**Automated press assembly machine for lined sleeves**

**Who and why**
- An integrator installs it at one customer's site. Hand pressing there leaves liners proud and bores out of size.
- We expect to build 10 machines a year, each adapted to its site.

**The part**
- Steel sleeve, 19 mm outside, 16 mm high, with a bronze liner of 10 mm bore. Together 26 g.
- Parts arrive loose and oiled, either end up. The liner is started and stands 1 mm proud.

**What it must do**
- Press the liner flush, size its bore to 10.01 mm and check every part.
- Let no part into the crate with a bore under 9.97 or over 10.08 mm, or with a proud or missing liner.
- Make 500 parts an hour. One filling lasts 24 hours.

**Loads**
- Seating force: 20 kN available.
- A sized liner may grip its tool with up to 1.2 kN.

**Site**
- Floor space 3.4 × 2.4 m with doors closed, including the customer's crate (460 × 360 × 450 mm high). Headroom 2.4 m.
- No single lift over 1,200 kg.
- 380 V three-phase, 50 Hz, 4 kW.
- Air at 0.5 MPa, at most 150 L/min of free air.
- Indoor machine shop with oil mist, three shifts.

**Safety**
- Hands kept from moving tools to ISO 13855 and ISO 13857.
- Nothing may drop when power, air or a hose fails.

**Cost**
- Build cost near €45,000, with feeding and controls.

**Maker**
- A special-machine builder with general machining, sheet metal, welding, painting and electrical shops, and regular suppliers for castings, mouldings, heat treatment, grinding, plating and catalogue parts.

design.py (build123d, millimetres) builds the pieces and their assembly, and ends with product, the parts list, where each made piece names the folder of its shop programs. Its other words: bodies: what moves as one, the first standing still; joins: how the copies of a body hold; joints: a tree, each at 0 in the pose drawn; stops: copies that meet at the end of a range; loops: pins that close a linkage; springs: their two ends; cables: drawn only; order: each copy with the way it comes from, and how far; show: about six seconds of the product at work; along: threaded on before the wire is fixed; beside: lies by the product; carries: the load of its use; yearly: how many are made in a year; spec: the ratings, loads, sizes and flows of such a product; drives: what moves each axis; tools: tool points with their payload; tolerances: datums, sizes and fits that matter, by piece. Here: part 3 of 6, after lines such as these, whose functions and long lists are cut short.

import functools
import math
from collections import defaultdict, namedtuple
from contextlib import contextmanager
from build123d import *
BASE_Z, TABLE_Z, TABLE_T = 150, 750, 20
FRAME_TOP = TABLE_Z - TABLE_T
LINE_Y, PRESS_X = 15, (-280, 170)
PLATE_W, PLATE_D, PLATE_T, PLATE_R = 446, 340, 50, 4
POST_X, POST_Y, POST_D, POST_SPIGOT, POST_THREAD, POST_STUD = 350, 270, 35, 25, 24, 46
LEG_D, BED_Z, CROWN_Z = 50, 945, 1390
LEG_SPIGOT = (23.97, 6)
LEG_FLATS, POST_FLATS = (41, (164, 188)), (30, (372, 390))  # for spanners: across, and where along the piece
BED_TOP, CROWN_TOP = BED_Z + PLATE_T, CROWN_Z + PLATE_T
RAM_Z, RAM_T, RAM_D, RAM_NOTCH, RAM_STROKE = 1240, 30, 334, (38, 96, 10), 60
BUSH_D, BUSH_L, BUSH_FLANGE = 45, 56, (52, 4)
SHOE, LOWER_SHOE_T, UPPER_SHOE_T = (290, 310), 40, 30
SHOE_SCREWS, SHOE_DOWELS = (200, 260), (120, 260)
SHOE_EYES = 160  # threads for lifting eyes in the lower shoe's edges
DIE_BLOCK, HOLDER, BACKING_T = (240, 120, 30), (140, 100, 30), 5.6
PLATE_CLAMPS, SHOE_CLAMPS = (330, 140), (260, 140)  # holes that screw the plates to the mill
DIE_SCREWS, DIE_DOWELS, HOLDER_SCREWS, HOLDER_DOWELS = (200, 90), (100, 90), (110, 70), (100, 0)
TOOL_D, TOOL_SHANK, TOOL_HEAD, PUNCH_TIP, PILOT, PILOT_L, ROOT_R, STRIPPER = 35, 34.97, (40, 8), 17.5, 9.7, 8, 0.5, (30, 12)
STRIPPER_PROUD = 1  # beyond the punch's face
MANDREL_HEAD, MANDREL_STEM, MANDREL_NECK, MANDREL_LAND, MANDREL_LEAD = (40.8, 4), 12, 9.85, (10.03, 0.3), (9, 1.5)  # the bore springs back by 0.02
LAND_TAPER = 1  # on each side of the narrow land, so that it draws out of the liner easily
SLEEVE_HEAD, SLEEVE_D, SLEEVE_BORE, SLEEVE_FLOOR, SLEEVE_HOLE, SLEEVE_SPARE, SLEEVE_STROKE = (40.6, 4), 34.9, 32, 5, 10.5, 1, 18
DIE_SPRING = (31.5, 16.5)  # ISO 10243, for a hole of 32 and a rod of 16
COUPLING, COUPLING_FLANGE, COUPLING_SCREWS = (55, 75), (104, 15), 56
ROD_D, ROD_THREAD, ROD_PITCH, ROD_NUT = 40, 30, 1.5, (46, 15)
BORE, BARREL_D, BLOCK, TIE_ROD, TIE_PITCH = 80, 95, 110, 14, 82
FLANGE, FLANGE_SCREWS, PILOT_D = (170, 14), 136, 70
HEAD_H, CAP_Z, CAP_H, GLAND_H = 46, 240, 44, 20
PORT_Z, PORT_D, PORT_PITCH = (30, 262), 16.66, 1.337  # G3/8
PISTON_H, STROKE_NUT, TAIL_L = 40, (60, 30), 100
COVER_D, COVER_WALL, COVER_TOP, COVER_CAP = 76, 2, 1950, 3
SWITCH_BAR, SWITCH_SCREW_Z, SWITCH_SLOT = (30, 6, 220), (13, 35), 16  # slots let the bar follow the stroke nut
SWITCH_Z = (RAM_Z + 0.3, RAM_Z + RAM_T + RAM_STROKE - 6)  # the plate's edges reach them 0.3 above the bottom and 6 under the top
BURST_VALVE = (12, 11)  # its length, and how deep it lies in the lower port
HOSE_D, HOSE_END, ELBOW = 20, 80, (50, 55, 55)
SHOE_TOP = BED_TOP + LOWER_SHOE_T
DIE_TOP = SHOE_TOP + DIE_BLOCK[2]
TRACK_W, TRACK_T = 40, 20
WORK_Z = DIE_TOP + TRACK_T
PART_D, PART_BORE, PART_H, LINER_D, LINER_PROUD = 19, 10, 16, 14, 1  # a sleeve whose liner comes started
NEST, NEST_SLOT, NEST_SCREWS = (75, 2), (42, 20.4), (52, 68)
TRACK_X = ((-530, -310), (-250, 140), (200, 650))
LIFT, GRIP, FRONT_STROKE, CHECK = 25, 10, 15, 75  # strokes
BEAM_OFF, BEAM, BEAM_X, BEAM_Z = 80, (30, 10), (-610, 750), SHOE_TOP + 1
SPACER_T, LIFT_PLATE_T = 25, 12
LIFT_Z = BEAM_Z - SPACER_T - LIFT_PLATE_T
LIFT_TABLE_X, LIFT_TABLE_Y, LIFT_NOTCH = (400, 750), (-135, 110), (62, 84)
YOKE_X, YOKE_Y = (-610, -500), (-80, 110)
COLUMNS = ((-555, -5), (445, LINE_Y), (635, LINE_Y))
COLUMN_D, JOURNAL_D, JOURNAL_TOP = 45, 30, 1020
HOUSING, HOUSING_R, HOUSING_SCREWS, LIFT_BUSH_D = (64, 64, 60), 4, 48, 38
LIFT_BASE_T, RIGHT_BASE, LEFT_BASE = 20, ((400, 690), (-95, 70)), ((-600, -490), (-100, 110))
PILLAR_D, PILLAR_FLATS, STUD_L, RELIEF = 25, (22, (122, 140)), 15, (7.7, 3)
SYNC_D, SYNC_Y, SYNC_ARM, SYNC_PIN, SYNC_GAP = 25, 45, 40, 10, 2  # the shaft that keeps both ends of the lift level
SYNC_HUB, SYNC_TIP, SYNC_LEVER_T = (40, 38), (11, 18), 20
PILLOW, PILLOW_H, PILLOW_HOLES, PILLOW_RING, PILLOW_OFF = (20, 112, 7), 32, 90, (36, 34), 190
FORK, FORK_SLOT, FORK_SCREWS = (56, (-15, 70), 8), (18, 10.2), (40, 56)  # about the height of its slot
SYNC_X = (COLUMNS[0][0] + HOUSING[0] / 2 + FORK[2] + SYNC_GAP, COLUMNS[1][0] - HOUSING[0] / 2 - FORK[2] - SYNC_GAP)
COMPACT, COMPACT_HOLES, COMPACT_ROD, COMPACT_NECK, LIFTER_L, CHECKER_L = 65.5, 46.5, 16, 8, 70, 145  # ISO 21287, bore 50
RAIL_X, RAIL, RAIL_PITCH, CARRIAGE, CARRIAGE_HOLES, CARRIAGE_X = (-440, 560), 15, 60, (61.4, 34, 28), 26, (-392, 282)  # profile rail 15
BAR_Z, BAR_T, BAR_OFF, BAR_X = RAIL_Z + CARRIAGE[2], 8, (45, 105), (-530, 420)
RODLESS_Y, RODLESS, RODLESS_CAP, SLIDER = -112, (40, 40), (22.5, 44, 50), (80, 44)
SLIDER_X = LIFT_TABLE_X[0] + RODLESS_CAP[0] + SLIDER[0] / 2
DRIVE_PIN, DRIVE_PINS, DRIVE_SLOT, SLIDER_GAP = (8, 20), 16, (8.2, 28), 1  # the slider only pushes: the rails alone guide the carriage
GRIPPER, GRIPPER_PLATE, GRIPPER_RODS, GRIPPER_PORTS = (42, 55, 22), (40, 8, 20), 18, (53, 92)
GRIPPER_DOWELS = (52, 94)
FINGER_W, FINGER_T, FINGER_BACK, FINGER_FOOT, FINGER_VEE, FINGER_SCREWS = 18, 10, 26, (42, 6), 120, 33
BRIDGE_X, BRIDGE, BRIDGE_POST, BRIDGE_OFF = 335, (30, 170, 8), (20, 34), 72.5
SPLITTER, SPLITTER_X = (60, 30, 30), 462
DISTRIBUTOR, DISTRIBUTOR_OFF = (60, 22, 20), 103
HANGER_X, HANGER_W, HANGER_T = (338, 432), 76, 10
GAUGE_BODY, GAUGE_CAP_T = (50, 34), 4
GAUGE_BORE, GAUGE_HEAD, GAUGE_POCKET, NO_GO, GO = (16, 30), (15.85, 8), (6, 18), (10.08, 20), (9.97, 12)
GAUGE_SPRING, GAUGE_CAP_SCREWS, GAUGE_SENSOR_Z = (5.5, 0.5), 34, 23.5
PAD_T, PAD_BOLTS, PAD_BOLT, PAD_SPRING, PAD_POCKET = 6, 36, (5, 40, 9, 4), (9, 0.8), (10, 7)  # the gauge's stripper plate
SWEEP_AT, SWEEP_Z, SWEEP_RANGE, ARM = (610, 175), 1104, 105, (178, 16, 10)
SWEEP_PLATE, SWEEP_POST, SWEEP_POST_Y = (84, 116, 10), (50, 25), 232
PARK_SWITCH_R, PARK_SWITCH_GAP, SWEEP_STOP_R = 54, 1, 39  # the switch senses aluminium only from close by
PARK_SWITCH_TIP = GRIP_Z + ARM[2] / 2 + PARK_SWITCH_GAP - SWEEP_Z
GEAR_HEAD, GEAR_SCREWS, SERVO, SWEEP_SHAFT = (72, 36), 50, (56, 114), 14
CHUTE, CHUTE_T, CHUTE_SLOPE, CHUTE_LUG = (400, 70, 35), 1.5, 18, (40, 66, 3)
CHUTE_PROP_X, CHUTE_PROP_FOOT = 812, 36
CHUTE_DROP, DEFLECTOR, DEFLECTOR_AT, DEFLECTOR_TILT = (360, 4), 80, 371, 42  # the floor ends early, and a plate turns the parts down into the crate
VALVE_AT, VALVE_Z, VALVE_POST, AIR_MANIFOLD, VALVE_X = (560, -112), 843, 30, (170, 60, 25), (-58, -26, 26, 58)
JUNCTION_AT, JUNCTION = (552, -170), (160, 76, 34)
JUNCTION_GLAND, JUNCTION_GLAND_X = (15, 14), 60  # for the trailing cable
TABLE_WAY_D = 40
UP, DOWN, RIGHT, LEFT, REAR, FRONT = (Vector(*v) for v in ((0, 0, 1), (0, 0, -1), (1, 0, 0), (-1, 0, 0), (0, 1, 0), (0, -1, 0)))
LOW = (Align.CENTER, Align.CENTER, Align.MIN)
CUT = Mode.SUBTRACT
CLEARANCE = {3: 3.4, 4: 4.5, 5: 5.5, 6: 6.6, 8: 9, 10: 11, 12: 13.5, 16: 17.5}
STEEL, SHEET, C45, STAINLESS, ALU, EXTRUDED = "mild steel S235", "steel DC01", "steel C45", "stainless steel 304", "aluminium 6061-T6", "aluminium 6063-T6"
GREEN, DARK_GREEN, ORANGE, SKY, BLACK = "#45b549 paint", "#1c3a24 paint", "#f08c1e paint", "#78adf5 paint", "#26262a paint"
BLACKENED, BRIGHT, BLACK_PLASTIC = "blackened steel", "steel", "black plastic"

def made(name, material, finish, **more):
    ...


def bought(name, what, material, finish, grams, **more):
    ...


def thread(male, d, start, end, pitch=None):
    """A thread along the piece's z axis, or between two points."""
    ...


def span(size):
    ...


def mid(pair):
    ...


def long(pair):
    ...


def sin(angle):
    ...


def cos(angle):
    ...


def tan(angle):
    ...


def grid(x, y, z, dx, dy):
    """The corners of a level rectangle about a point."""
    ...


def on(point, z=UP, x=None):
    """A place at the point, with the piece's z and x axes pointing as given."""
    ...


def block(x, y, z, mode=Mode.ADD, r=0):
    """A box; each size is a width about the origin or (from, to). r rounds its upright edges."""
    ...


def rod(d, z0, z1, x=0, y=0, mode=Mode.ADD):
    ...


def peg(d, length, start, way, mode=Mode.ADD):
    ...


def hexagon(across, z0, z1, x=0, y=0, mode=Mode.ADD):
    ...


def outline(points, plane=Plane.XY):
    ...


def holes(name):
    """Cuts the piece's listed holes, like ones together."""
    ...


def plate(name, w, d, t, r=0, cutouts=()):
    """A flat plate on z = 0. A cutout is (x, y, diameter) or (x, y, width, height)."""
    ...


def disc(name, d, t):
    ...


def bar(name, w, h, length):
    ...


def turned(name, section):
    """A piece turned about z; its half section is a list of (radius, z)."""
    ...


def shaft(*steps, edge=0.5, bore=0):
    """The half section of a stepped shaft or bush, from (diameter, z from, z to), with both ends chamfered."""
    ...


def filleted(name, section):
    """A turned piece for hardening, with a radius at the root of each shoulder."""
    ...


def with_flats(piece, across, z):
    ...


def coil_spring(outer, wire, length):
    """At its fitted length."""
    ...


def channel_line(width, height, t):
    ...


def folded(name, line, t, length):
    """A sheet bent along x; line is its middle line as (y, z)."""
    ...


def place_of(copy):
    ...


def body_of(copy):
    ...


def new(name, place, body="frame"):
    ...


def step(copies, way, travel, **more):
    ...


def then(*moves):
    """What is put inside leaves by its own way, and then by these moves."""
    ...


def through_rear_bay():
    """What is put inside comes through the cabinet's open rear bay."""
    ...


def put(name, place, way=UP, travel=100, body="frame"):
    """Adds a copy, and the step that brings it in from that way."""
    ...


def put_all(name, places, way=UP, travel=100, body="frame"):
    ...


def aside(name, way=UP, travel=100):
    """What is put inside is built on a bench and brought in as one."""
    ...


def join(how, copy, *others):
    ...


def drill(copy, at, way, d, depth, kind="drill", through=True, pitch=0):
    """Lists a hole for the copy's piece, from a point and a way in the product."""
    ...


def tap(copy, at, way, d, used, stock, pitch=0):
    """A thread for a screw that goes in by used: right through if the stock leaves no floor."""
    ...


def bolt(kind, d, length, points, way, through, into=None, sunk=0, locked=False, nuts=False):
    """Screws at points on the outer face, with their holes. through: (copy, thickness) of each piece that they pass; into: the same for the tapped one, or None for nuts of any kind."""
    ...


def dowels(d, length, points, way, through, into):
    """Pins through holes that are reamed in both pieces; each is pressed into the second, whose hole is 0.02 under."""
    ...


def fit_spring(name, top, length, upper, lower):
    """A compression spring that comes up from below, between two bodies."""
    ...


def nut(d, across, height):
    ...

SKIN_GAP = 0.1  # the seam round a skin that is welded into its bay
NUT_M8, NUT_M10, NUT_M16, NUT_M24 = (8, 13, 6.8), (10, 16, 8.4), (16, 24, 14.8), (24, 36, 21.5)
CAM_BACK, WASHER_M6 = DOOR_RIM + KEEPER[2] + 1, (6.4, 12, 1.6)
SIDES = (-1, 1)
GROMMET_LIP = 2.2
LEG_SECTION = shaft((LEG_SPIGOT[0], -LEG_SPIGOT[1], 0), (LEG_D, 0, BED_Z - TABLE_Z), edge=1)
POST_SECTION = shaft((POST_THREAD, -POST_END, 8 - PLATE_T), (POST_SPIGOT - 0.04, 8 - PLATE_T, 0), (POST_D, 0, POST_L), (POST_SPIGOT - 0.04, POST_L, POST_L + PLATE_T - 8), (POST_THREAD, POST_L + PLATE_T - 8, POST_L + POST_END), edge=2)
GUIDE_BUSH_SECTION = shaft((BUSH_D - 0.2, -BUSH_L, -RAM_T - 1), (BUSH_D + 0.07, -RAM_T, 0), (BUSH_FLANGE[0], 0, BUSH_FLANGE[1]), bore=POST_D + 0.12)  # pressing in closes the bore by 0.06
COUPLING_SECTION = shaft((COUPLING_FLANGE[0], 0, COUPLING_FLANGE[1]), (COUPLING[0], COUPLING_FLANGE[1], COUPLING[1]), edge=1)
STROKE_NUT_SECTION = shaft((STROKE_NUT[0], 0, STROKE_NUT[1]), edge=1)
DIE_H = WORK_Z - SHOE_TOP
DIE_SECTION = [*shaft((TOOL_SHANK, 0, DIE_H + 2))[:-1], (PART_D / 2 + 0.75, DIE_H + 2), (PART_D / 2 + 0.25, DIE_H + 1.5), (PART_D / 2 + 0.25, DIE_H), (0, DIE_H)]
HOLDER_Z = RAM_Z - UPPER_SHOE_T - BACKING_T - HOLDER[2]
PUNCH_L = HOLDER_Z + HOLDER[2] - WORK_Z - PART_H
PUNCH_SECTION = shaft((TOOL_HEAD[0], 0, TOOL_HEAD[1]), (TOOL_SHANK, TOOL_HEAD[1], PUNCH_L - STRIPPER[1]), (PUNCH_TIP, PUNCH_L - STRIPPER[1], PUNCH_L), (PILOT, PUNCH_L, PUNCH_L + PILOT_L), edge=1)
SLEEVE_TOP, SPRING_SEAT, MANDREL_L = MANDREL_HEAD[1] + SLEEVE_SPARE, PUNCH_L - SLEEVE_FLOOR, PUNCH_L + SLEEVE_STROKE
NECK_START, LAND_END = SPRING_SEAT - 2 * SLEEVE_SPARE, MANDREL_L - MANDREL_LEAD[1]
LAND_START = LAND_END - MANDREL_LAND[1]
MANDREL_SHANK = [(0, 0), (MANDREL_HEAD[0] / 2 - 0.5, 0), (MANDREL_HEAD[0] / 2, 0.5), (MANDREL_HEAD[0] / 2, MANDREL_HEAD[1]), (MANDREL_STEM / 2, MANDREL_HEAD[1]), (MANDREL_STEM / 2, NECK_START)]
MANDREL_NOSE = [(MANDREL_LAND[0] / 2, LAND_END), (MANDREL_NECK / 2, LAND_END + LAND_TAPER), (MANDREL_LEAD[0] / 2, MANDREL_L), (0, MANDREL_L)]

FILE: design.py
MANDREL_SECTION = [*MANDREL_SHANK, (MANDREL_NECK / 2, NECK_START), (MANDREL_NECK / 2, LAND_START - LAND_TAPER), (MANDREL_LAND[0] / 2, LAND_START), *MANDREL_NOSE]
SLEEVE_SECTION = shaft((SLEEVE_HEAD[0], 0, SLEEVE_HEAD[1]), (SLEEVE_D, SLEEVE_HEAD[1], PUNCH_L - SLEEVE_TOP))
COVER_Z = CROWN_TOP + CAP_Z + CAP_H
COVER_L = COVER_TOP - COVER_CAP - COVER_Z


def make_press_leg():
    return with_flats(turned("Press leg", LEG_SECTION), *LEG_FLATS)


def make_press_post():
    return with_flats(turned("Press post", POST_SECTION), *POST_FLATS)


def make_bed():
    return plate("Bed", PLATE_W, PLATE_D, PLATE_T, r=PLATE_R)


def make_crown():
    return plate("Crown", PLATE_W, PLATE_D, PLATE_T, r=PLATE_R)


def make_moving_plate():
    with BuildPart() as ram:
        with BuildSketch() as plan:
            Rectangle(PLATE_W, RAM_D)
            with GridLocations(PLATE_W, 0, 2, 1):
                Rectangle(2 * RAM_NOTCH[0], RAM_NOTCH[1], mode=CUT)  # room for the check cylinder
            fillet([v for v in plan.vertices() if abs(v.X) > PLATE_W / 2 - 1], PLATE_R)
            fillet([v for v in plan.vertices() if abs(v.X) < PLATE_W / 2 - RAM_NOTCH[0] + 1], RAM_NOTCH[2])
        extrude(amount=RAM_T)
        holes("Moving plate")
    return ram.part


def make_guide_bush():
    return turned("Guide bush", GUIDE_BUSH_SECTION)


def make_lower_shoe():
    return plate("Lower shoe", *SHOE, LOWER_SHOE_T, r=PLATE_R)


def make_upper_shoe():
    return plate("Upper shoe", *SHOE, UPPER_SHOE_T, r=PLATE_R)


def make_die_block():
    return plate("Die block", *DIE_BLOCK, r=PLATE_R)


def make_punch_holder():
    return plate("Punch holder", *HOLDER, r=PLATE_R)


def make_backing_plate():
    return plate("Backing plate", *HOLDER[:2], BACKING_T, r=PLATE_R)


def make_die():
    return turned("Die", DIE_SECTION)


def make_punch():
    return filleted("Punch", PUNCH_SECTION)


def make_sizing_mandrel():
    return filleted("Sizing mandrel", MANDREL_SECTION)


def make_mandrel_holder():
    return plate("Mandrel holder", *HOLDER, r=PLATE_R)


def make_stripper_sleeve():
    return turned("Stripper sleeve", SLEEVE_SECTION)


def make_die_spring():
    return coil_spring(DIE_SPRING[0], (DIE_SPRING[0] - DIE_SPRING[1]) / 2, SPRING_SEAT - MANDREL_HEAD[1])


def make_stripper():
    return turned("Stripper", shaft((STRIPPER[0], -STRIPPER_PROUD, STRIPPER[1]), bore=PUNCH_TIP - 0.5))


def make_rod_coupling():
    return turned("Rod coupling", COUPLING_SECTION)


def make_stroke_nut():
    return turned("Stroke nut", STROKE_NUT_SECTION)


def make_rod_nut():
    return nut(ROD_THREAD, *ROD_NUT)


def make_rod_cover():
    with BuildPart() as cover:
        with BuildSketch():
            Circle(COVER_D / 2)
            Circle(COVER_D / 2 - COVER_WALL, mode=CUT)
        extrude(amount=COVER_L)
        holes("Rod cover")
    return cover.part


def make_rod_cover_cap():
    return disc("Rod cover cap", COVER_D, COVER_CAP)


def make_switch_bar():
    w, t, length = SWITCH_BAR
    return plate("Switch bar", w, (0, length), t, r=3, cutouts=[(0, length - PLATE_T + z, CLEARANCE[6], SWITCH_SLOT) for z in SWITCH_SCREW_Z])


def barrel_switch(d, tip, wall, across):
    """Its nut locks it in a wall that starts at z = 0."""
    with BuildPart() as switch:
        rod(d, tip, tip + 37)
        hexagon(across, wall, wall + 4)
        rod(d - 2, tip + 37, tip + 45)
    return switch.part


def make_proximity_switch():
    return barrel_switch(12, -1, SWITCH_BAR[1], 17)  # 2 mm from the moving plate


def make_park_switch():
    return barrel_switch(12, PARK_SWITCH_TIP, SWEEP_PLATE[2], 17)


def make_workpiece():
    return turned("Workpiece", shaft((PART_D, 0, PART_H), bore=LINER_D))


def make_workpiece_liner():
    return turned("Workpiece liner", shaft((LINER_D + 0.06, 0, PART_H), edge=0.3, bore=PART_BORE))


CYLINDER = "hydraulic tie-rod cylinder 80/40 x 150, through rod, front flange, 140 bar"
ROD_END, ROD_SHOULDER = RAM_Z + RAM_T + COUPLING[1] - 35 - CROWN_TOP, RAM_Z + RAM_T + COUPLING[1] + ROD_NUT[1] + 5 - CROWN_TOP
GLAND_TOP, TIE_IN = CAP_Z + CAP_H + GLAND_H, 22
bought("Cylinder head", CYLINDER, "steel", BLACK, 5200)
bought("Cylinder cap", CYLINDER, "steel", BLACK, 4300)
bought("Cylinder barrel", CYLINDER, "steel", "#2488ee paint", 3100)
bought("Cylinder tie rod", CYLINDER, "steel", "chrome", 240)
bought("Piston rod", CYLINDER, "steel", "chrome", 5800, threads=[thread(True, ROD_THREAD, ROD_END, ROD_SHOULDER, ROD_PITCH), thread(True, ROD_THREAD, GLAND_TOP + TAIL_L, GLAND_TOP - 8, ROD_PITCH)])
PORT = [thread(True, PORT_D, 0, -10, PORT_PITCH)]
bought("Hose end", "hydraulic hose end DN10, straight swivel with G3/8 adapter", "steel", "zinc steel", 130, threads=PORT)
bought("Hose elbow", "hydraulic hose end DN10, 55 degree swivel with G3/8 adapter", "steel", "zinc steel", 170, threads=PORT)
bought("Burst valve", "hose burst valve, screw-in cartridge G3/8, shuts at 35 L/min", "steel", "zinc steel", 15, threads=[thread(True, PORT_D, 0, -BURST_VALVE[0], PORT_PITCH)])


def make_cylinder_head():
    with BuildPart() as head:
        block(FLANGE[0], FLANGE[0], (0, FLANGE[1]), r=8)
        block(BLOCK, BLOCK, (0, HEAD_H), r=4)
        rod(PILOT_D - 0.06, -12, 0)
        rod(ROD_D + 0.1, -12, HEAD_H, mode=CUT)
        rod(ROD_D + 16, PORT_Z[0] - 8, HEAD_H, mode=CUT)
        peg(10, BLOCK / 2, (0, 0, PORT_Z[0]), RIGHT, CUT)
        for x, y, z in grid(0, 0, HEAD_H, TIE_PITCH, TIE_PITCH):
            rod(TIE_ROD, z - TIE_IN, z, x, y, CUT)
        holes("Cylinder head")
    return head.part


def make_cylinder_cap():
    with BuildPart() as cap:
        block(BLOCK, BLOCK, (CAP_Z, CAP_Z + CAP_H), r=4)
        rod(COVER_D - 2 * COVER_WALL - 0.5, CAP_Z + CAP_H, GLAND_TOP)
        for x, y, z in grid(0, 0, CAP_Z + CAP_H, TIE_PITCH, TIE_PITCH):
            hexagon(21, z, z + 14, x, y)
            rod(TIE_ROD, z, z + 20, x, y)
            rod(TIE_ROD, CAP_Z, CAP_Z + TIE_IN, x, y, CUT)
        rod(ROD_D + 0.1, CAP_Z, GLAND_TOP, mode=CUT)
        rod(ROD_D + 16, CAP_Z, PORT_Z[1] + 8, mode=CUT)
        peg(10, BLOCK / 2, (0, 0, PORT_Z[1]), RIGHT, CUT)
        holes("Cylinder cap")
    return cap.part


def make_cylinder_barrel():
    return turned("Cylinder barrel", [(BORE / 2, HEAD_H), (BARREL_D / 2, HEAD_H), (BARREL_D / 2, CAP_Z), (BORE / 2, CAP_Z)])


def make_cylinder_tie_rod():
    with BuildPart() as tie:
        rod(TIE_ROD, HEAD_H - TIE_IN, CAP_Z + TIE_IN)
    return tie.part


def make_piston_rod():
    with BuildPart() as piston:
        rod(ROD_THREAD, ROD_END, GLAND_TOP + TAIL_L)
        rod(ROD_D, ROD_SHOULDER, GLAND_TOP - 8)
        rod(BORE - 0.1, CAP_Z - RAM_STROKE - PISTON_H, CAP_Z - RAM_STROKE)
    return piston.part


def make_hose_end():
    with BuildPart() as end:
        rod(PORT_D, -10, 0)
        hexagon(22, 0, 10)
        hexagon(22, 14, 28)
        rod(15, 10, HOSE_END)
        rod(HOSE_D + 3, HOSE_END - 34, HOSE_END)
        rod(9, -10, HOSE_END, mode=CUT)
    return end.part


def make_burst_valve():
    with BuildPart() as valve:
        rod(PORT_D, -BURST_VALVE[0], 0)
        hexagon(8, -BURST_VALVE[0], 0, mode=CUT)
    return valve.part


def make_hose_elbow():
    straight, slant, angle = ELBOW
    way = Vector(sin(angle), 0, cos(angle))
    end = UP * straight + way * slant
    with BuildPart() as elbow:
        with BuildLine() as path:
            FilletPolyline((0, 0, 0), (0, 0, straight), end, radius=25)
        with BuildSketch():
            Circle(7)
        sweep(path=path.line)
        rod(PORT_D, -10, 0)
        hexagon(22, 0, 10)
        hexagon(22, 14, 28)
        peg(HOSE_D + 3, 34, end, -way)
        with BuildSketch():
            Circle(4.5)
        sweep(path=path.line, mode=CUT)
        rod(9, -10, 0, mode=CUT)
    return elbow.part


def press_corners(x, z):
    return grid(x, LINE_Y, z, POST_X, POST_Y)


def seat_punch(copy, at, way):
    """The bore of a headed punch, from the side of its head."""
    drill(copy, at, way, TOOL_D, HOLDER[2], "ream")
    drill(copy, at, way, TOOL_HEAD[0] + 1, TOOL_HEAD[1], "bore")
    drill(copy, at, way, TOOL_D + 3 * ROOT_R, TOOL_HEAD[1] + 2 * ROOT_R, "bore")


def clamp_holes(copy, pattern, t):
    for spot in grid(*place_of(copy).position, *pattern):
        drill(copy, Vector(spot) + UP * t, DOWN, CLEARANCE[8], t)


def diagonal(x, z, pattern):
    return [(x + u * pattern[0] / 2, LINE_Y + u * pattern[1] / 2, z) for u in SIDES]


def fit_punch(top, body):
    """Its face covers the sleeve's end too, so that a part is pressed home whichever end is up."""
    punch = put("Punch", on(top, DOWN), DOWN, body=body)
    holder = put("Punch holder", top + DOWN * HOLDER[2], DOWN, 130, body)
    seat_punch(holder, top, DOWN)
    join("press", put("Stripper", top + DOWN * PUNCH_L, DOWN, 30, body), punch)
    return holder


def fit_mandrel(top, body):
    """Its land goes right through the liner. The spring seats its head, and holds the part down by the sleeve until the land is out again."""
    put("Sizing mandrel", on(top, DOWN), DOWN, body=body)
    fit_spring("Die spring", top + DOWN * MANDREL_HEAD[1], SPRING_SEAT - MANDREL_HEAD[1], body, "sizing stripper")
    sleeve = put("Stripper sleeve", on(top + DOWN * SLEEVE_TOP, DOWN), DOWN, 130, "sizing stripper")
    drill(sleeve, top + DOWN * SLEEVE_TOP, DOWN, SLEEVE_BORE, SPRING_SEAT - SLEEVE_TOP, "bore", False)
    drill(sleeve, top + DOWN * PUNCH_L, UP, SLEEVE_HOLE, SLEEVE_FLOOR)
    holder = put("Mandrel holder", top + DOWN * HOLDER[2], DOWN, 130, body)
    drill(holder, top, DOWN, TOOL_D, HOLDER[2], "ream")
    drill(holder, top, DOWN, TOOL_HEAD[0] + 1, SLEEVE_TOP + SLEEVE_HEAD[1] + SLEEVE_STROKE, "bore")
    return holder


def build_press_base(table, x):
    with aside(f"press base {PRESS_X.index(x) + 1}"):
        bed = put("Bed", (x, LINE_Y, BED_Z))
        put_all("Press post", press_corners(x, BED_TOP), UP, 120)
        legs = put_all("Press leg", press_corners(x, TABLE_Z), DOWN, 60)
        shoe = put("Lower shoe", (x, LINE_Y, BED_TOP), FRONT, 350)
        dowels(10, 60, diagonal(x, SHOE_TOP, SHOE_DOWELS), DOWN, [(shoe, LOWER_SHOE_T)], (bed, PLATE_T))
        for u, v, z in grid(x, LINE_Y, BED_TOP + LOWER_SHOE_T / 2, SHOE_EYES, SHOE[1]):
            drill(shoe, (u, v, z), FRONT if v > LINE_Y else REAR, 8, 12, "tap", False)
        bolt("Cap", 12, 50, grid(x, LINE_Y, SHOE_TOP, *SHOE_SCREWS), DOWN, [(shoe, LOWER_SHOE_T)], (bed, PLATE_T), sunk=12)
        clamp_holes(bed, PLATE_CLAMPS, PLATE_T)
        clamp_holes(shoe, SHOE_CLAMPS, LOWER_SHOE_T)
        die_block = put("Die block", (x, LINE_Y, SHOE_TOP))
        drill(die_block, (x, LINE_Y, DIE_TOP), DOWN, TOOL_D, DIE_BLOCK[2], "ream")
        die = put("Die", (x, LINE_Y, SHOE_TOP))  # one screw frees it, and it lifts out between the tracks
        bolt("Cap", 6, 50, [(x, LINE_Y, WORK_Z)], DOWN, [(die, DIE_H)], (shoe, LOWER_SHOE_T), sunk=10, locked=True)
        dowels(8, 50, diagonal(x, DIE_TOP, DIE_DOWELS), DOWN, [(die_block, DIE_BLOCK[2])], (shoe, LOWER_SHOE_T))
        bolt("Cap", 8, 35, grid(x, LINE_Y, DIE_TOP, *DIE_SCREWS), DOWN, [(die_block, DIE_BLOCK[2])], (shoe, LOWER_SHOE_T), sunk=9)
    for (u, v, _), leg in zip(press_corners(x, 0), legs):
        drill(bed, (u, v, BED_TOP), DOWN, POST_SPIGOT, PLATE_T, "ream")
        tap(leg, (u, v, BED_Z), DOWN, POST_THREAD, POST_STUD + 2, BED_Z - TABLE_Z)
        locates = (u - x) * (v - LINE_Y) > 0  # two legs across a diagonal set the press on the work line
        drill(table, (u, v, TABLE_Z), DOWN, round(LEG_SPIGOT[0]) + (0 if locates else 1), LEG_SPIGOT[1] + 2, "ream" if locates else "drill", False)
        with through_rear_bay():
            bolt("Cap", 16, 45, [(u, v, FRAME_TOP)], UP, [(table, TABLE_T - LEG_SPIGOT[1])], (leg, BED_Z - TABLE_Z))
    return die_block

def build_press_top(x):
    n = PRESS_X.index(x) + 1
    body, top, shoe_z = f"ram {n}", RAM_Z + RAM_T, RAM_Z - UPPER_SHOE_T
    with aside(body, UP, 450):
        ram = put("Moving plate", (x, LINE_Y, RAM_Z), body=body)
        join("press", ram, *put_all("Guide bush", press_corners(x, top), UP, 70, body))
        for corner in press_corners(x, top):
            drill(ram, corner, DOWN, BUSH_D, RAM_T, "ream")
        shoe = put("Upper shoe", (x, LINE_Y, shoe_z), DOWN, body=body)
        dowels(10, 60, diagonal(x, top, SHOE_DOWELS), DOWN, [(ram, RAM_T)], (shoe, UPPER_SHOE_T))
        bolt("Cap", 12, 35, grid(x, LINE_Y, top, *SHOE_SCREWS), DOWN, [(ram, RAM_T)], (shoe, UPPER_SHOE_T), sunk=12)
        clamp_holes(ram, PLATE_CLAMPS, RAM_T)
        clamp_holes(shoe, SHOE_CLAMPS, UPPER_SHOE_T)
        backing = put("Backing plate", (x, LINE_Y, shoe_z - BACKING_T), DOWN, body=body)
        holder = (fit_punch if n == 1 else fit_mandrel)(Vector(x, LINE_Y, shoe_z - BACKING_T), body)
        pins = grid(x, LINE_Y, HOLDER_Z, *HOLDER_DOWELS)
        for pin in pins:
            drill(backing, Vector(pin) + UP * HOLDER[2], UP, 9, BACKING_T)
        dowels(8, 50, pins, UP, [(holder, HOLDER[2]), (None, BACKING_T)], (shoe, UPPER_SHOE_T))
        bolt("Cap", 8, 45, grid(x, LINE_Y, HOLDER_Z, *HOLDER_SCREWS), UP, [(holder, HOLDER[2]), (backing, BACKING_T)], (shoe, UPPER_SHOE_T), sunk=9)
    with aside(f"crown {n}", UP, 200):
        crown = put("Crown", (x, LINE_Y, CROWN_Z))
        drill(crown, (x, LINE_Y, CROWN_TOP), DOWN, PILOT_D, PLATE_T, "ream")
        clamp_holes(crown, PLATE_CLAMPS, PLATE_T)
        place = Pos(x, LINE_Y, CROWN_TOP)
        head, cap, _, _ = parts = [new("Cylinder head", place), new("Cylinder cap", place), new("Cylinder barrel", place), new("Piston rod", place, body)]
        step([*parts, *(new("Cylinder tie rod", p) for p in grid(x, LINE_Y, CROWN_TOP, TIE_PITCH, TIE_PITCH))], UP, 150)
        bolt("Cap", 12, 35, grid(x, LINE_Y, CROWN_TOP + FLANGE[1], FLANGE_SCREWS, FLANGE_SCREWS), DOWN, [(head, FLANGE[1])], (crown, PLATE_T))
        put("Rod nut", (x, LINE_Y, top + COUPLING[1]), DOWN, 60, body)
        coupling = put("Rod coupling", (x, LINE_Y, top), DOWN, 60, body)
        drill(coupling, (x, LINE_Y, top + COUPLING[1]), DOWN, ROD_THREAD, 40, "tap", False, ROD_PITCH)
    for v in SIDES:
        with then(REAR * v * 250):
            bolt("Cap", 10, 35, grid(x, LINE_Y + v * COUPLING_SCREWS / 2, top + COUPLING_FLANGE[1], COUPLING_SCREWS, 0), DOWN, [(coupling, COUPLING_FLANGE[1])], (ram, RAM_T))
    for corner in press_corners(x, CROWN_TOP):
        drill(crown, corner, DOWN, POST_SPIGOT, PLATE_T, "ream")
    for k in range(2):
        put_all("Nut M24", press_corners(x, CROWN_TOP + k * NUT_M24[2]), UP, 60)
    stroke_nut = put("Stroke nut", (x, LINE_Y, CROWN_TOP + GLAND_TOP), UP, 120, body)
    drill(stroke_nut, (x, LINE_Y, CROWN_TOP + GLAND_TOP + STROKE_NUT[1]), DOWN, ROD_THREAD, STROKE_NUT[1], "tap", True, ROD_PITCH)
    for way in (FRONT, REAR):  # holes for a hook spanner
        drill(stroke_nut, Vector(x, LINE_Y, CROWN_TOP + GLAND_TOP + STROKE_NUT[1] / 2) + way * STROKE_NUT[0] / 2, -way, 8, 7, through=False)
    put("Rod nut", (x, LINE_Y, CROWN_TOP + GLAND_TOP + STROKE_NUT[1]), UP, 100, body)
    with aside(f"rod cover {n}", UP, 150):
        cover = put("Rod cover", (x, LINE_Y, COVER_Z))
        join("weld", put("Rod cover cap", (x, LINE_Y, COVER_Z + COVER_L)), cover)
    for way in (FRONT, REAR):
        bolt("Button", 5, 10, [Vector(x, LINE_Y, COVER_Z + GLAND_H / 2) + way * COVER_D / 2], -way, [(cover, COVER_WALL + 0.25)], (cap, 15))
    for copy, z in ((head, PORT_Z[0]), (cap, PORT_Z[1])):
        port = (x + BLOCK / 2, LINE_Y, CROWN_TOP + z)
        drill(copy, port, LEFT, PORT_D, sum(BURST_VALVE) if copy == head else 12, "tap", False, PORT_PITCH)
        if copy == head:  # it holds the ram if the lower hose fails
            put("Burst valve", on(Vector(port) + LEFT * BURST_VALVE[1], RIGHT, UP), RIGHT, 30)
        put("Hose end" if (n, copy) == (1, cap) else "Hose elbow", on(port, RIGHT, UP), RIGHT, 20)
    back, (_, t, length) = LINE_Y + PLATE_D / 2, SWITCH_BAR
    switch_bar = put("Switch bar", on((x, back + t, CROWN_TOP - length), FRONT), REAR, 20)
    washers = put_all("Washer M6", [on((x, back + t, CROWN_Z + z), REAR) for z in SWITCH_SCREW_Z], REAR, 20)
    bolt("Cap", 6, 16, [place_of(washer).position + REAR * WASHER_M6[2] for washer in washers], FRONT, [(None, t + WASHER_M6[2])], (crown, 100))
    for z in SWITCH_Z:
        drill(switch_bar, (x, back + t, z), FRONT, 12, t, "tap", True, 1)
    put_all("Proximity switch", [on((x, back, z), REAR) for z in SWITCH_Z], REAR, 20)
    return crown


# Transfer
for name in ("Pickup track", "Middle track", "Exit track", "Rear carriage bar", "Long spacer", "Short spacer", "Bridge", "Bridge post", "Valve post"):
    made(name, ALU, "aluminium")
made("Front carriage bar", ALU, "black anodised aluminium")
made("Sweep arm", ALU, "black anodised aluminium")
for name in ("Left lift base", "Right lift base", "Bush housing"):
    made(name, STEEL, ORANGE)
for name in ("Lift beam", "Lift yoke", "Check hanger", "Sweep plate", "Sweep post"):
    made(name, STEEL, BLACKENED)
made("Lift table", STEEL, "#9a7548 paint")
made("Guide column", "alloy steel 42CrMo4", BLACKENED)
bought("Lift bush", "self-lubricating flanged guide bush 30 x 38 x 62, bronze with graphite plugs", "bronze", "bronze", 225)
made("Sync shaft", C45, BLACKENED)
made("Sync lever", STEEL, BLACKENED)
made("Sync fork", "phosphor bronze", "bronze")
PILLOW_NAME = "pillow block ball bearing KP005, bore 25, sealed, locked by a set screw"
bought("Pillow block", PILLOW_NAME, "zinc", "zinc steel", 200)
bought("Pillow block ring", PILLOW_NAME, "bearing steel", BRIGHT, 80)
made("Finger", C45, BLACKENED)
made("Chute", STAINLESS, "stainless steel")
made("Chute deflector", STAINLESS, "stainless steel")
made("Chute lug", STAINLESS, "stainless steel")
made("Chute prop", STAINLESS, "stainless steel")
made("Pickup nest", STAINLESS, "stainless steel")
BASE_TOP, HOUSING_Z = TABLE_Z + LIFT_BASE_T, LIFT_Z - HOUSING[2]
PILLAR_L = LIFT_Z - LIFTER_L - COMPACT_NECK - BASE_TOP
made("Lift pillar", C45, BLACKENED, threads=[thread(True, 10, PILLAR_L + STUD_L, PILLAR_L + RELIEF[1])])
made("Gauge holder", C45, BLACKENED, threads=[thread(True, 10, -STUD_L, -RELIEF[1])])
made("Gauge cap", STEEL, BLACKENED)
made("Gauge stripper plate", STEEL, BLACKENED)
made("Plug gauge", "tool steel O1", BRIGHT)
bought("Gauge spring", "compression spring 0.5 x 5.5, free length 56, 0.2 N/mm", "spring steel", BRIGHT, 0.7)  # 3 to 6 N
bought("Stripper spring", "compression spring 0.8 x 9, free length 50, 0.54 N/mm", "spring steel", BRIGHT, 1.6)  # 9 to 17 N each
bought("Shoulder screw", "shoulder screw 5 x 40, M4, with thread lock", "steel", BLACKENED, 8, threads=[thread(True, 4, PAD_BOLT[1], PAD_BOLT[1] + PAD_T)])
bought("Gauge sensor", "inductive analogue sensor M8, 0 to 10 V, 24 V", "brass", "nickel", 15, threads=[thread(True, 8, 1, 38, 1)])
LIFT_BUSH_FLANGE = 4
JOURNAL, JOURNAL_Z = JOURNAL_D - 0.03, (HOUSING_Z - LIFT_BUSH_FLANGE - BASE_TOP, JOURNAL_TOP - BASE_TOP)
COLUMN_SECTION = shaft((COLUMN_D, 0, JOURNAL_Z[0]), (JOURNAL, *JOURNAL_Z), edge=1)
LIFT_BUSH_SECTION = shaft((COLUMN_D, -LIFT_BUSH_FLANGE, 0), (LIFT_BUSH_D + 0.07, 0, HOUSING[2] - 2), bore=JOURNAL_D + 0.1)
PILLAR_SECTION = shaft((PILLAR_D, 0, PILLAR_L), (10, PILLAR_L, PILLAR_L + STUD_L), edge=1)
SYNC_SECTION = shaft((SYNC_D, 0, long(SYNC_X)), edge=1)
# The gauge head is drawn downward from the end of its piston rod.
GAUGE_HOLDER_SECTION = shaft((10, -STUD_L, 0), (GAUGE_BODY[0], 0, GAUGE_BODY[1]), edge=1)
GAUGE_TOP, GAUGE_STEP = GAUGE_BODY[1] - GAUGE_HEAD[1], GAUGE_BODY[1] + NO_GO[1]
GAUGE_TIP = GAUGE_STEP + GO[1]
GAUGE_SECTION = shaft((GAUGE_HEAD[0], GAUGE_TOP, GAUGE_BODY[1]), (NO_GO[0], GAUGE_BODY[1], GAUGE_STEP), (GO[0], GAUGE_STEP, GAUGE_TIP), edge=1)
GAUGE_Z = CROWN_Z - HANGER_T - CHECKER_L - COMPACT_NECK
GAUGE_GIVE, PAD_GIVE = GAUGE_BORE[1] - GAUGE_HEAD[1], WORK_Z + PART_H + LINER_PROUD - (GAUGE_Z - CHECK - GAUGE_TIP)
GAUGED = {"gauge": PAD_GIVE - LINER_PROUD - GO[1] - 0.45, "gauge stripper": PAD_GIVE - LINER_PROUD}  # on a good part, where the no-go step stops in the bore's chamfer
GAUGE_SPRING_Z, PAD_SPRING_Z = (GAUGE_BODY[1] - GAUGE_BORE[1], GAUGE_TOP + GAUGE_POCKET[1]), (GAUGE_BODY[1] - PAD_POCKET[1], GAUGE_TIP - PAD_T)
CHUTE_LINE = channel_line(CHUTE[1], CHUTE[2], CHUTE_T)
CHUTE_LUG_LINE = [(-CHUTE_LUG[0], CHUTE_LUG[2] / 2), (0, CHUTE_LUG[2] / 2), (CHUTE_LUG[1] * cos(CHUTE_SLOPE), CHUTE_LUG[2] / 2 + CHUTE_LUG[1] * sin(CHUTE_SLOPE))]
CHUTE_WAY, CHUTE_UP = Vector(cos(CHUTE_SLOPE), 0, -sin(CHUTE_SLOPE)), Vector(sin(CHUTE_SLOPE), 0, cos(CHUTE_SLOPE))
CHUTE_START = Vector(TRACK_X[2][1] + 2, LINE_Y, DIE_TOP - CHUTE_LUG[2] / 2) + CHUTE_UP * CHUTE_LUG[2] / 2 + CHUTE_WAY * 8
PROP_H = CHUTE_START.Z - (CHUTE_PROP_X - CHUTE_START.X) * tan(CHUTE_SLOPE) - CHUTE_LUG[2] / 2 / cos(CHUTE_SLOPE) - TABLE_Z
CHUTE_PROP_LINE = [(-CHUTE_PROP_FOOT, CHUTE_LUG[2] / 2), (0, CHUTE_LUG[2] / 2), (0, PROP_H), (-CHUTE_PROP_FOOT * cos(CHUTE_SLOPE), PROP_H + CHUTE_PROP_FOOT * sin(CHUTE_SLOPE))]


def make_pickup_nest():
    """Its slot keeps the first parts in line where the linear track ends."""
    return plate("Pickup nest", (0, NEST[0]), TRACK_W, NEST[1], r=2, cutouts=[(0, 0, 2 * NEST_SLOT[0], NEST_SLOT[1])])


def make_pickup_track():
    return plate("Pickup track", TRACK_X[0], TRACK_W, TRACK_T)


def make_middle_track():
    return plate("Middle track", TRACK_X[1], TRACK_W, TRACK_T)


def make_exit_track():
    return plate("Exit track", TRACK_X[2], TRACK_W, TRACK_T)


def make_left_lift_base():
    return plate("Left lift base", *LEFT_BASE, LIFT_BASE_T, r=5)


def make_right_lift_base():
    return plate("Right lift base", *RIGHT_BASE, LIFT_BASE_T, r=5)


def make_guide_column():
    return filleted("Guide column", COLUMN_SECTION)


def studded(name, section, z):
    """A turned piece with an M10 stud, whose thread runs out in a relief from z up."""
    with BuildPart() as part:
        add(turned(name, section))
        revolve(outline([(RELIEF[0] / 2, z), (6, z), (6, z + RELIEF[1]), (RELIEF[0] / 2, z + RELIEF[1])], Plane.XZ), Axis.Z, mode=CUT)
    return part.part


def make_lift_pillar():
    return with_flats(studded("Lift pillar", PILLAR_SECTION, PILLAR_L), *PILLAR_FLATS)


def make_bush_housing():
    return plate("Bush housing", *HOUSING, r=HOUSING_R)


def make_lift_bush():
    return turned("Lift bush", LIFT_BUSH_SECTION)


def make_sync_shaft():
    return turned("Sync shaft", SYNC_SECTION)


def make_sync_lever():
    half = [(-SYNC_HUB[0] / 2, SYNC_HUB[1] / 2), (SYNC_HUB[0] / 2, SYNC_HUB[1] / 2), (SYNC_ARM + SYNC_TIP[0], SYNC_TIP[1] / 2)]
    with BuildPart() as lever:
        with BuildSketch() as plan:
            Polygon(*[(x, -y) for x, y in half], *half[::-1], align=None)
            fillet(plan.vertices(), 5)
        extrude(amount=SYNC_LEVER_T)
        holes("Sync lever")
    return lever.part


def make_sync_fork():
    return plate("Sync fork", *FORK, r=5, cutouts=[((COLUMNS[1][1] - COLUMNS[0][1]) / 2, 0, *FORK_SLOT)])


def make_pillow_block():
    """About its bore, which lies along x; the foot is on top."""
    w, length, t = PILLOW
    with BuildPart() as housing:
        block(w, length, (PILLOW_H - t, PILLOW_H), r=4)
        block(w, 44, (0, PILLOW_H))
        peg(58, w, (-w / 2, 0, 0), RIGHT)
        peg(PILLOW_RING[0] + 0.1, w, (-w / 2, 0, 0), RIGHT, CUT)
        holes("Pillow block")
    return housing.part


def make_pillow_block_ring():
    d, w = PILLOW_RING
    with BuildPart() as inner:
        peg(d, w, (-w / 2, 0, 0), RIGHT)
        peg(SYNC_D, w, (-w / 2, 0, 0), RIGHT, CUT)
        holes("Pillow block ring")
    return inner.part


def make_lift_table():
    with BuildPart() as table:
        with BuildSketch() as plan:
            with Locations((mid(LIFT_TABLE_X), mid(LIFT_TABLE_Y))):
                Rectangle(long(LIFT_TABLE_X), long(LIFT_TABLE_Y))
            with Locations((LIFT_TABLE_X[1], LINE_Y)):
                Rectangle(2 * LIFT_NOTCH[0], LIFT_NOTCH[1], mode=CUT)  # room for the chute
            fillet(plan.vertices(), 5)
        extrude(amount=LIFT_PLATE_T)
        holes("Lift table")
    return table.part


def make_lift_yoke():
    return plate("Lift yoke", YOKE_X, YOKE_Y, LIFT_PLATE_T, r=5)


def make_long_spacer():
    return plate("Long spacer", LIFT_TABLE_X, BEAM[0], SPACER_T)


def make_short_spacer():
    return plate("Short spacer", YOKE_X, BEAM[0], SPACER_T)


def make_lift_beam():
    return plate("Lift beam", BEAM_X, *BEAM)


def make_rear_carriage_bar():
    return plate("Rear carriage bar", BAR_X, BAR_OFF, BAR_T)


def make_front_carriage_bar():
    near, far, tab = -BAR_OFF[0], -BAR_OFF[1], RODLESS_Y - LINE_Y - SLIDER[1] / 2
    start, end = SLIDER_X - SLIDER[0] / 2, SLIDER_X + SLIDER[0] / 2
    with BuildPart() as carriage:
        with BuildSketch() as plan:
            Polygon((BAR_X[0], far), (start, far), (start, tab), (end, tab), (end, near), (BAR_X[0], near), align=None)
            fillet(plan.vertices(), 4)
            with Locations((SLIDER_X, RODLESS_Y - LINE_Y)):
                SlotOverall(DRIVE_SLOT[1], DRIVE_SLOT[0], rotation=90, mode=CUT)
        extrude(amount=BAR_T)
        holes("Front carriage bar")
    return carriage.part


def make_bridge():
    return plate("Bridge", *BRIDGE, r=4)


def make_bridge_post():
    return bar("Bridge post", BRIDGE[0], *BRIDGE_POST)


def make_finger():
    """Drawn closed on a part at the origin; it stands toward +y."""
    apex = PART_D / 2 / sin(FINGER_VEE / 2)
    half = [(FINGER_W / 2, apex - FINGER_W / 2 / tan(FINGER_VEE / 2)), (FINGER_W / 2, FINGER_BACK - FINGER_FOOT[1]), (FINGER_FOOT[0] / 2, FINGER_BACK - FINGER_FOOT[1]), (FINGER_FOOT[0] / 2, FINGER_BACK)]
    with BuildPart() as finger:
        with BuildSketch() as plan:
            Polygon((0, apex), *half, *[(-x, y) for x, y in half[::-1]], align=None)
            fillet([v for v in plan.vertices() if abs(v.X) < 1 or abs(abs(v.X) - FINGER_W / 2) < 0.1 and v.Y > apex], 2.75)
            fillet([v for v in plan.vertices() if v.Y < apex - 4], 0.8)
        extrude(amount=FINGER_T)
        holes("Finger")
    return finger.part


def make_check_hanger():
    return plate("Check hanger", HANGER_X, HANGER_W, HANGER_T, r=5)


def make_gauge_holder():
    return studded("Gauge holder", GAUGE_HOLDER_SECTION, -RELIEF[1])


def make_plug_gauge():
    return filleted("Plug gauge", GAUGE_SECTION)


def make_gauge_cap():
    return disc("Gauge cap", GAUGE_BODY[0], GAUGE_CAP_T)


def make_gauge_stripper_plate():
    return disc("Gauge stripper plate", GAUGE_BODY[0], PAD_T)


def make_gauge_spring():
    return coil_spring(*GAUGE_SPRING, long(GAUGE_SPRING_Z))


def make_stripper_spring():
    return coil_spring(*PAD_SPRING, long(PAD_SPRING_Z))


def make_shoulder_screw():
    d, length, head, high = PAD_BOLT
    with BuildPart() as screw:
        rod(head, -high, 0)
        rod(d, 0, length)
        rod(4, length, length + PAD_T)
        hexagon(2.5, -high, 2.5 - high, mode=CUT)
    return screw.part


def make_gauge_sensor():
    return barrel_switch(8, 1, (GAUGE_BODY[0] - GAUGE_BORE[0]) / 2, 13)


def make_sweep_plate():
    return plate("Sweep plate", (-PARK_SWITCH_R - 13, SWEEP_PLATE[0] / 2), (-SWEEP_PLATE[0] / 2, SWEEP_PLATE[1] - SWEEP_PLATE[0] / 2), SWEEP_PLATE[2], r=5)


def make_sweep_post():
    return bar("Sweep post", *SWEEP_POST, SWEEP_Z - TABLE_Z)


ARM_HUB = 32


def make_sweep_arm():
    with BuildPart() as arm:
        with BuildSketch() as plan:
            Rectangle(ARM_HUB, ARM_HUB)
            Rectangle(ARM[0], ARM[1], align=(Align.MIN, Align.CENTER))
            fillet(plan.vertices(), 3.5)
        extrude(amount=ARM[2])
        holes("Sweep arm")
    return arm.part


def make_chute():
    with BuildPart() as chute:
        add(folded("Chute", CHUTE_LINE, CHUTE_T, CHUTE[0]))
        block((CHUTE_DROP[0], CHUTE[0]), CHUTE[1], (0, CHUTE_DROP[1]), CUT)
    return chute.part


def make_chute_deflector():
    return plate("Chute deflector", (0, DEFLECTOR), CHUTE[1] - 2 * CHUTE_T - SKIN_GAP, CHUTE_T, r=2)


def make_chute_lug():
    return folded("Chute lug", CHUTE_LUG_LINE, CHUTE_LUG[2], TRACK_W)


def make_chute_prop():
    return folded("Chute prop", CHUTE_PROP_LINE, CHUTE_LUG[2], TRACK_W)


def make_valve_post():
    return bar("Valve post", VALVE_POST, VALVE_POST, VALVE_Z - TABLE_Z)


LIFTER = "compact air cylinder 50 x 25, inside thread M10, with two reed switches"
CHECKER = "compact air cylinder 50 x 100 with a 25 mm stroke spacer, inside thread M10, with two reed switches"
bought("Lift cylinder body", LIFTER, "aluminium", "aluminium", 593)
bought("Lift cylinder rod", LIFTER, "stainless steel", "stainless steel", 94, threads=[thread(False, 10, LIFTER_L + COMPACT_NECK, LIFTER_L + COMPACT_NECK - 16)])
bought("Check cylinder body", CHECKER, "aluminium", "aluminium", 980)
bought("Check cylinder rod", CHECKER, "stainless steel", "stainless steel", 210, threads=[thread(False, 10, CHECKER_L + COMPACT_NECK, CHECKER_L + COMPACT_NECK - 16)])
bought("Flow control", "one-way flow control elbow G1/8, 6 mm tube", "brass", "#e07a30 plastic", 22, threads=[thread(True, 9.73, 0, -6, 0.907)])
COMPACT_CAP, COMPACT_PISTON, COMPACT_PORT = 19, 8, 8.2


def compact_body(name, length, stroke):
    """The rear face lies on z = 0 and the ports face -y."""
    with BuildPart() as body:
        block(COMPACT, COMPACT, (0, length), r=6)
        for turn in (0, 90, 180):  # grooves for the reed switches
            with Locations(Rot(0, 0, turn) * Pos(COMPACT / 2, -9, 0), Rot(0, 0, turn) * Pos(COMPACT / 2, 9, 0)):
                Box(7, 5.2, length, align=LOW, mode=CUT)
        rod(50, COMPACT_CAP, COMPACT_CAP + COMPACT_PISTON + stroke, mode=CUT)
        rod(COMPACT_ROD + 0.1, COMPACT_CAP, length, mode=CUT)
        holes(name)
    return body.part


def compact_rod(length):
    with BuildPart() as piston:
        rod(49.9, COMPACT_CAP, COMPACT_CAP + COMPACT_PISTON)
        rod(COMPACT_ROD, COMPACT_CAP, length + COMPACT_NECK)
        rod(10, length + COMPACT_NECK - 16, length + COMPACT_NECK, mode=CUT)
    return piston.part


def make_lift_cylinder_body():
    return compact_body("Lift cylinder body", LIFTER_L, LIFT)


def make_lift_cylinder_rod():
    return compact_rod(LIFTER_L)


def make_check_cylinder_body():
    return compact_body("Check cylinder body", CHECKER_L, CHECK)


def make_check_cylinder_rod():
    return compact_rod(CHECKER_L)


def make_flow_control():
    with BuildPart() as valve:
        rod(9.73, -6, 0)
        hexagon(12, 0, 4)
        rod(13, 4, 18)
        rod(7, 18, 27)
        peg(11, 20, (0, 0, 11), RIGHT)
    return valve.part


GUIDE = "profile rail and carriage 15, standard, 1000 long, 11.4 kN"
bought("Profile rail", GUIDE, "bearing steel", BLACKENED, 1450)
bought("Rail carriage", GUIDE, "bearing steel", "ground steel", 180)


def rail_section(gap):
    half = [(RAIL / 2 + gap, 0), (RAIL / 2 + gap, 6), (5.5 + gap, 8), (5.5 + gap, 10), (RAIL / 2 + gap, 12), (RAIL / 2 + gap, RAIL + gap)]
    return outline([*half, *[(-y, z) for y, z in half[::-1]]], Plane.YZ)


def make_profile_rail():
    with BuildPart() as rail:
        extrude(rail_section(0), amount=long(RAIL_X) / 2, both=True)
        holes("Profile rail")
    return rail.part


def make_rail_carriage():
    with BuildPart() as carriage:
        block(39.4, CARRIAGE[1], (4.3, CARRIAGE[2]))
        block(CARRIAGE[0], CARRIAGE[1] - 1, (4.3, CARRIAGE[2] - 1))
        extrude(rail_section(0.05), amount=CARRIAGE[0] / 2, both=True, mode=CUT)
        holes("Rail carriage")
    return carriage.part


RODLESS_NAME = "rodless air cylinder 25 x 225, cushioned, with stroke adjusters and two reed switches, 245 N at 5 bar"
bought("Advance cylinder body", RODLESS_NAME, "aluminium", "aluminium", 1150)
bought("Advance cylinder slider", RODLESS_NAME, "aluminium", "aluminium", 280)


def make_advance_cylinder_body():
    length = long(LIFT_TABLE_X)
    with BuildPart() as body:
        block(length, RODLESS[0], (0, RODLESS[1]))
        for z in ((10, 14), (30, 34)):  # grooves for the reed switches and the slider
            for y in ((-RODLESS[0] / 2, 3 - RODLESS[0] / 2), (RODLESS[0] / 2 - 3, RODLESS[0] / 2)):
                block(length, y, z, CUT)
        with GridLocations(length - RODLESS_CAP[0], 0, 2, 1):
            Box(*RODLESS_CAP, align=LOW)
        holes("Advance cylinder body")
    return body.part


def make_advance_cylinder_slider():
    middle = SLIDER_X - mid(LIFT_TABLE_X)
    x = (middle - SLIDER[0] / 2, middle + SLIDER[0] / 2)
    with BuildPart() as slider:
        block(x, SLIDER[1] + 2, (30.1, BAR_Z - SLIDER_GAP - LIFT_Z - LIFT_PLATE_T))
        block(x, RODLESS[0] + 0.1, (33.9, RODLESS[1] + 0.05), CUT)
        block(x, RODLESS[0] - 5.8, (30, 34), CUT)
        holes("Advance cylinder slider")
    return slider.part


# The rear fingers (113 N) reach the end of their stroke and centre the part; the front ones (78 N) have stroke to spare, and press it.
# Each cylinder reports open and gripping; a front finger that finds no part runs past its second switch.
bought("Air plug", "blanking plug for 4 mm push-in fittings", "PA6", BLACK_PLASTIC, 0.3)
for word, bore, stroke in (("Front", 10, FRONT_STROKE), ("Rear", 12, GRIP)):
    what = f"twin-rod air cylinder {bore} x {stroke} with 4 mm push-in tees and two reed switches"
    bought(f"{word} grip cylinder body", what, "aluminium", "aluminium" if word == "Rear" else "dark grey anodised aluminium", 115)
    bought(f"{word} grip cylinder rod", what, "stainless steel", "stainless steel", 35)
TEE_Z = GRIPPER[2] / 2 + 6


def make_air_plug():
    return turned("Air plug", [(0, -6), (2.24, -6), (2.24, 0), (3, 0), (3, 5), (0, 5)])


def grip_body(name, bore, stroke):
    """Drawn open, about the middle of a part; it stands toward +y."""
    with BuildPart() as body:
        block(GRIPPER[0], (BAR_OFF[0], BAR_OFF[0] + GRIPPER[1] + stroke - GRIP), GRIPPER[2])
        for y in GRIPPER_PORTS:
            rod(7, GRIPPER[2] / 2, TEE_Z, 0, y)
            peg(9, 26, (-13, y, TEE_Z), RIGHT)
            peg(4.4, 26, (-13, y, TEE_Z), RIGHT, CUT)
        for x in span(GRIPPER_RODS):
            peg(6.1, 20, (x, BAR_OFF[0], 0), REAR, CUT)
            peg(bore, stroke + 6, (x, BAR_OFF[0] + 20 + GRIP - stroke, 0), REAR, CUT)
        with BuildSketch(Plane.XY.offset(-GRIPPER[2] / 2)):  # a hole and a slot for dowels
            with Locations((0, GRIPPER_DOWELS[0])):
                Circle(2.015)
            with Locations((0, GRIPPER_DOWELS[1])):
                SlotOverall(5, 4.03, rotation=90)
        extrude(amount=5, mode=CUT)
        holes(name)
    return body.part


def grip_rod(name, bore):
    face = FINGER_BACK + GRIP
    with BuildPart() as rods:
        block(GRIPPER_PLATE[0], (face, face + GRIPPER_PLATE[1]), GRIPPER_PLATE[2])
        for x in span(GRIPPER_RODS):
            peg(6, BAR_OFF[0] + 20 + GRIP - face, (x, face, 0), REAR)
            peg(bore - 0.1, 6, (x, BAR_OFF[0] + 20 + GRIP, 0), REAR)
        holes(name)
    return rods.part


def make_front_grip_cylinder_body():
    return grip_body("Front grip cylinder body", 10, FRONT_STROKE)


def make_front_grip_cylinder_rod():
    return grip_rod("Front grip cylinder rod", 10)


def make_rear_grip_cylinder_body():
    return grip_body("Rear grip cylinder body", 12, GRIP)


def make_rear_grip_cylinder_rod():
    return grip_rod("Rear grip cylinder rod", 12)


bought("Air splitter", "two-way air splitter block with push-in fittings, 6 mm to 4 mm", "aluminium", "aluminium", 110)
bought("Sensor distributor", "sensor distributor block, 10 leads to one trailing cable, 24 V", "PA6", BLACK_PLASTIC, 35)
SERVO_NAME = "AC servo motor 200 W, 0.64 N m, 3000 rpm, with encoder and planetary gearbox 10:1"
bought("Sweep motor", SERVO_NAME, "aluminium", BLACK, 1750)
bought("Sweep motor shaft", SERVO_NAME, "steel", BRIGHT, 70)
VALVE_BANK = "valve bank of four pneumatic solenoid valves 5/3, closed centre, two coils each, with manual overrides, G1/8, 24 V DC 3 W"
bought("Air manifold", VALVE_BANK, "aluminium", "#d8c0c4 paint", 560)
bought("Air valve", VALVE_BANK, "aluminium", "aluminium", 90)
bought("Air valve coil", VALVE_BANK, "PA6", "#6b4a38 plastic", 60)
bought("Junction box", "sensor and valve junction box, 24 ways, 24 V", "ABS", "white plastic", 260)
bought("Part sensor", "photoelectric sensor, diffuse, 24 V PNP", "ABS", BLACK_PLASTIC, 14)
PART_SENSOR = (20, 26, 10)


def make_air_splitter():
    with BuildPart() as splitter:
        block(*SPLITTER[:2], (0, SPLITTER[2]), r=2)
        for x in (-8, 8):
            rod(12, SPLITTER[2], SPLITTER[2] + 12, x, 0)
        holes("Air splitter")
    return splitter.part


def make_sensor_distributor():
    return plate("Sensor distributor", *DISTRIBUTOR, r=2)


def make_sweep_motor():
    with BuildPart() as motor:
        block(GEAR_HEAD[0], GEAR_HEAD[0], (0, GEAR_HEAD[1]), r=6)
        block(SERVO[0], SERVO[0], (GEAR_HEAD[1], GEAR_HEAD[1] + SERVO[1] - 30), r=6)
        block(SERVO[0] - 1.5, SERVO[0] - 1.5, (GEAR_HEAD[1], GEAR_HEAD[1] + SERVO[1]), r=8)
        block(20, (0, SERVO[0] / 2 + 10), (GEAR_HEAD[1] + 50, GEAR_HEAD[1] + 100))  # sockets for power and encoder
        rod(39.95, -4, 0)
        rod(SWEEP_SHAFT + 0.05, -4, 25, mode=CUT)
        holes("Sweep motor")
    return motor.part


def make_sweep_motor_shaft():
    with BuildPart() as motor_shaft:
        rod(SWEEP_SHAFT - 0.02, -28, 25)
        block((SWEEP_SHAFT / 2 - 1, SWEEP_SHAFT), SWEEP_SHAFT, (-28, -12), CUT)
    return motor_shaft.part


def make_air_manifold():
    with BuildPart() as manifold:
        block(*AIR_MANIFOLD[:2], (0, AIR_MANIFOLD[2]))
        peg(16, 16, (AIR_MANIFOLD[0] / 2, 0, AIR_MANIFOLD[2] / 2), RIGHT)
        for y in (-20, 20):
            peg(13, 24, (-AIR_MANIFOLD[0] / 2, y, AIR_MANIFOLD[2] / 2), LEFT) if y < 0 else peg(13, 24, (AIR_MANIFOLD[0] / 2, y, AIR_MANIFOLD[2] / 2), RIGHT)
        holes("Air manifold")
    return manifold.part


def make_air_valve():
    with BuildPart() as valve:
        block(22, AIR_MANIFOLD[1], (0, 27))
        for y in (-10, 10):
            rod(12, 27, 40, 0, y)
    return valve.part


def make_air_valve_coil():
    with BuildPart() as coil:
        block(20, (-AIR_MANIFOLD[1] / 2 - 30, -AIR_MANIFOLD[1] / 2), (1, 27), r=2)
        block(16, (-AIR_MANIFOLD[1] / 2 - 26, -AIR_MANIFOLD[1] / 2 - 6), (27, 40))
    return coil.part


def make_junction_box():
    with BuildPart() as box:
        block(*JUNCTION[:2], (0, JUNCTION[2] - 6), r=4)
        block(JUNCTION[0] - 1, JUNCTION[1] - 1, (0, JUNCTION[2]), r=4)
        rod(TABLE_WAY_D + 8, 0, GROMMET_LIP + 1, mode=CUT)  # cable entry
        rod(JUNCTION_GLAND[0], JUNCTION[2], JUNCTION[2] + JUNCTION_GLAND[1], JUNCTION_GLAND_X)
        holes("Junction box")
    return box.part


def make_part_sensor():
    return plate("Part sensor", *PART_SENSOR, r=2)


def flow_control(body, port, way, tube_way):
    drill(body, port, -way, 9.73, 7, "tap", False, 0.907)
    put("Flow control", on(port, way, tube_way), way, 15, body_of(body))


def flow_controls(body, centre, way, levels, tube_way):
    for z in levels:
        flow_control(body, Vector(*centre, z) + way * COMPACT / 2, way, tube_way)
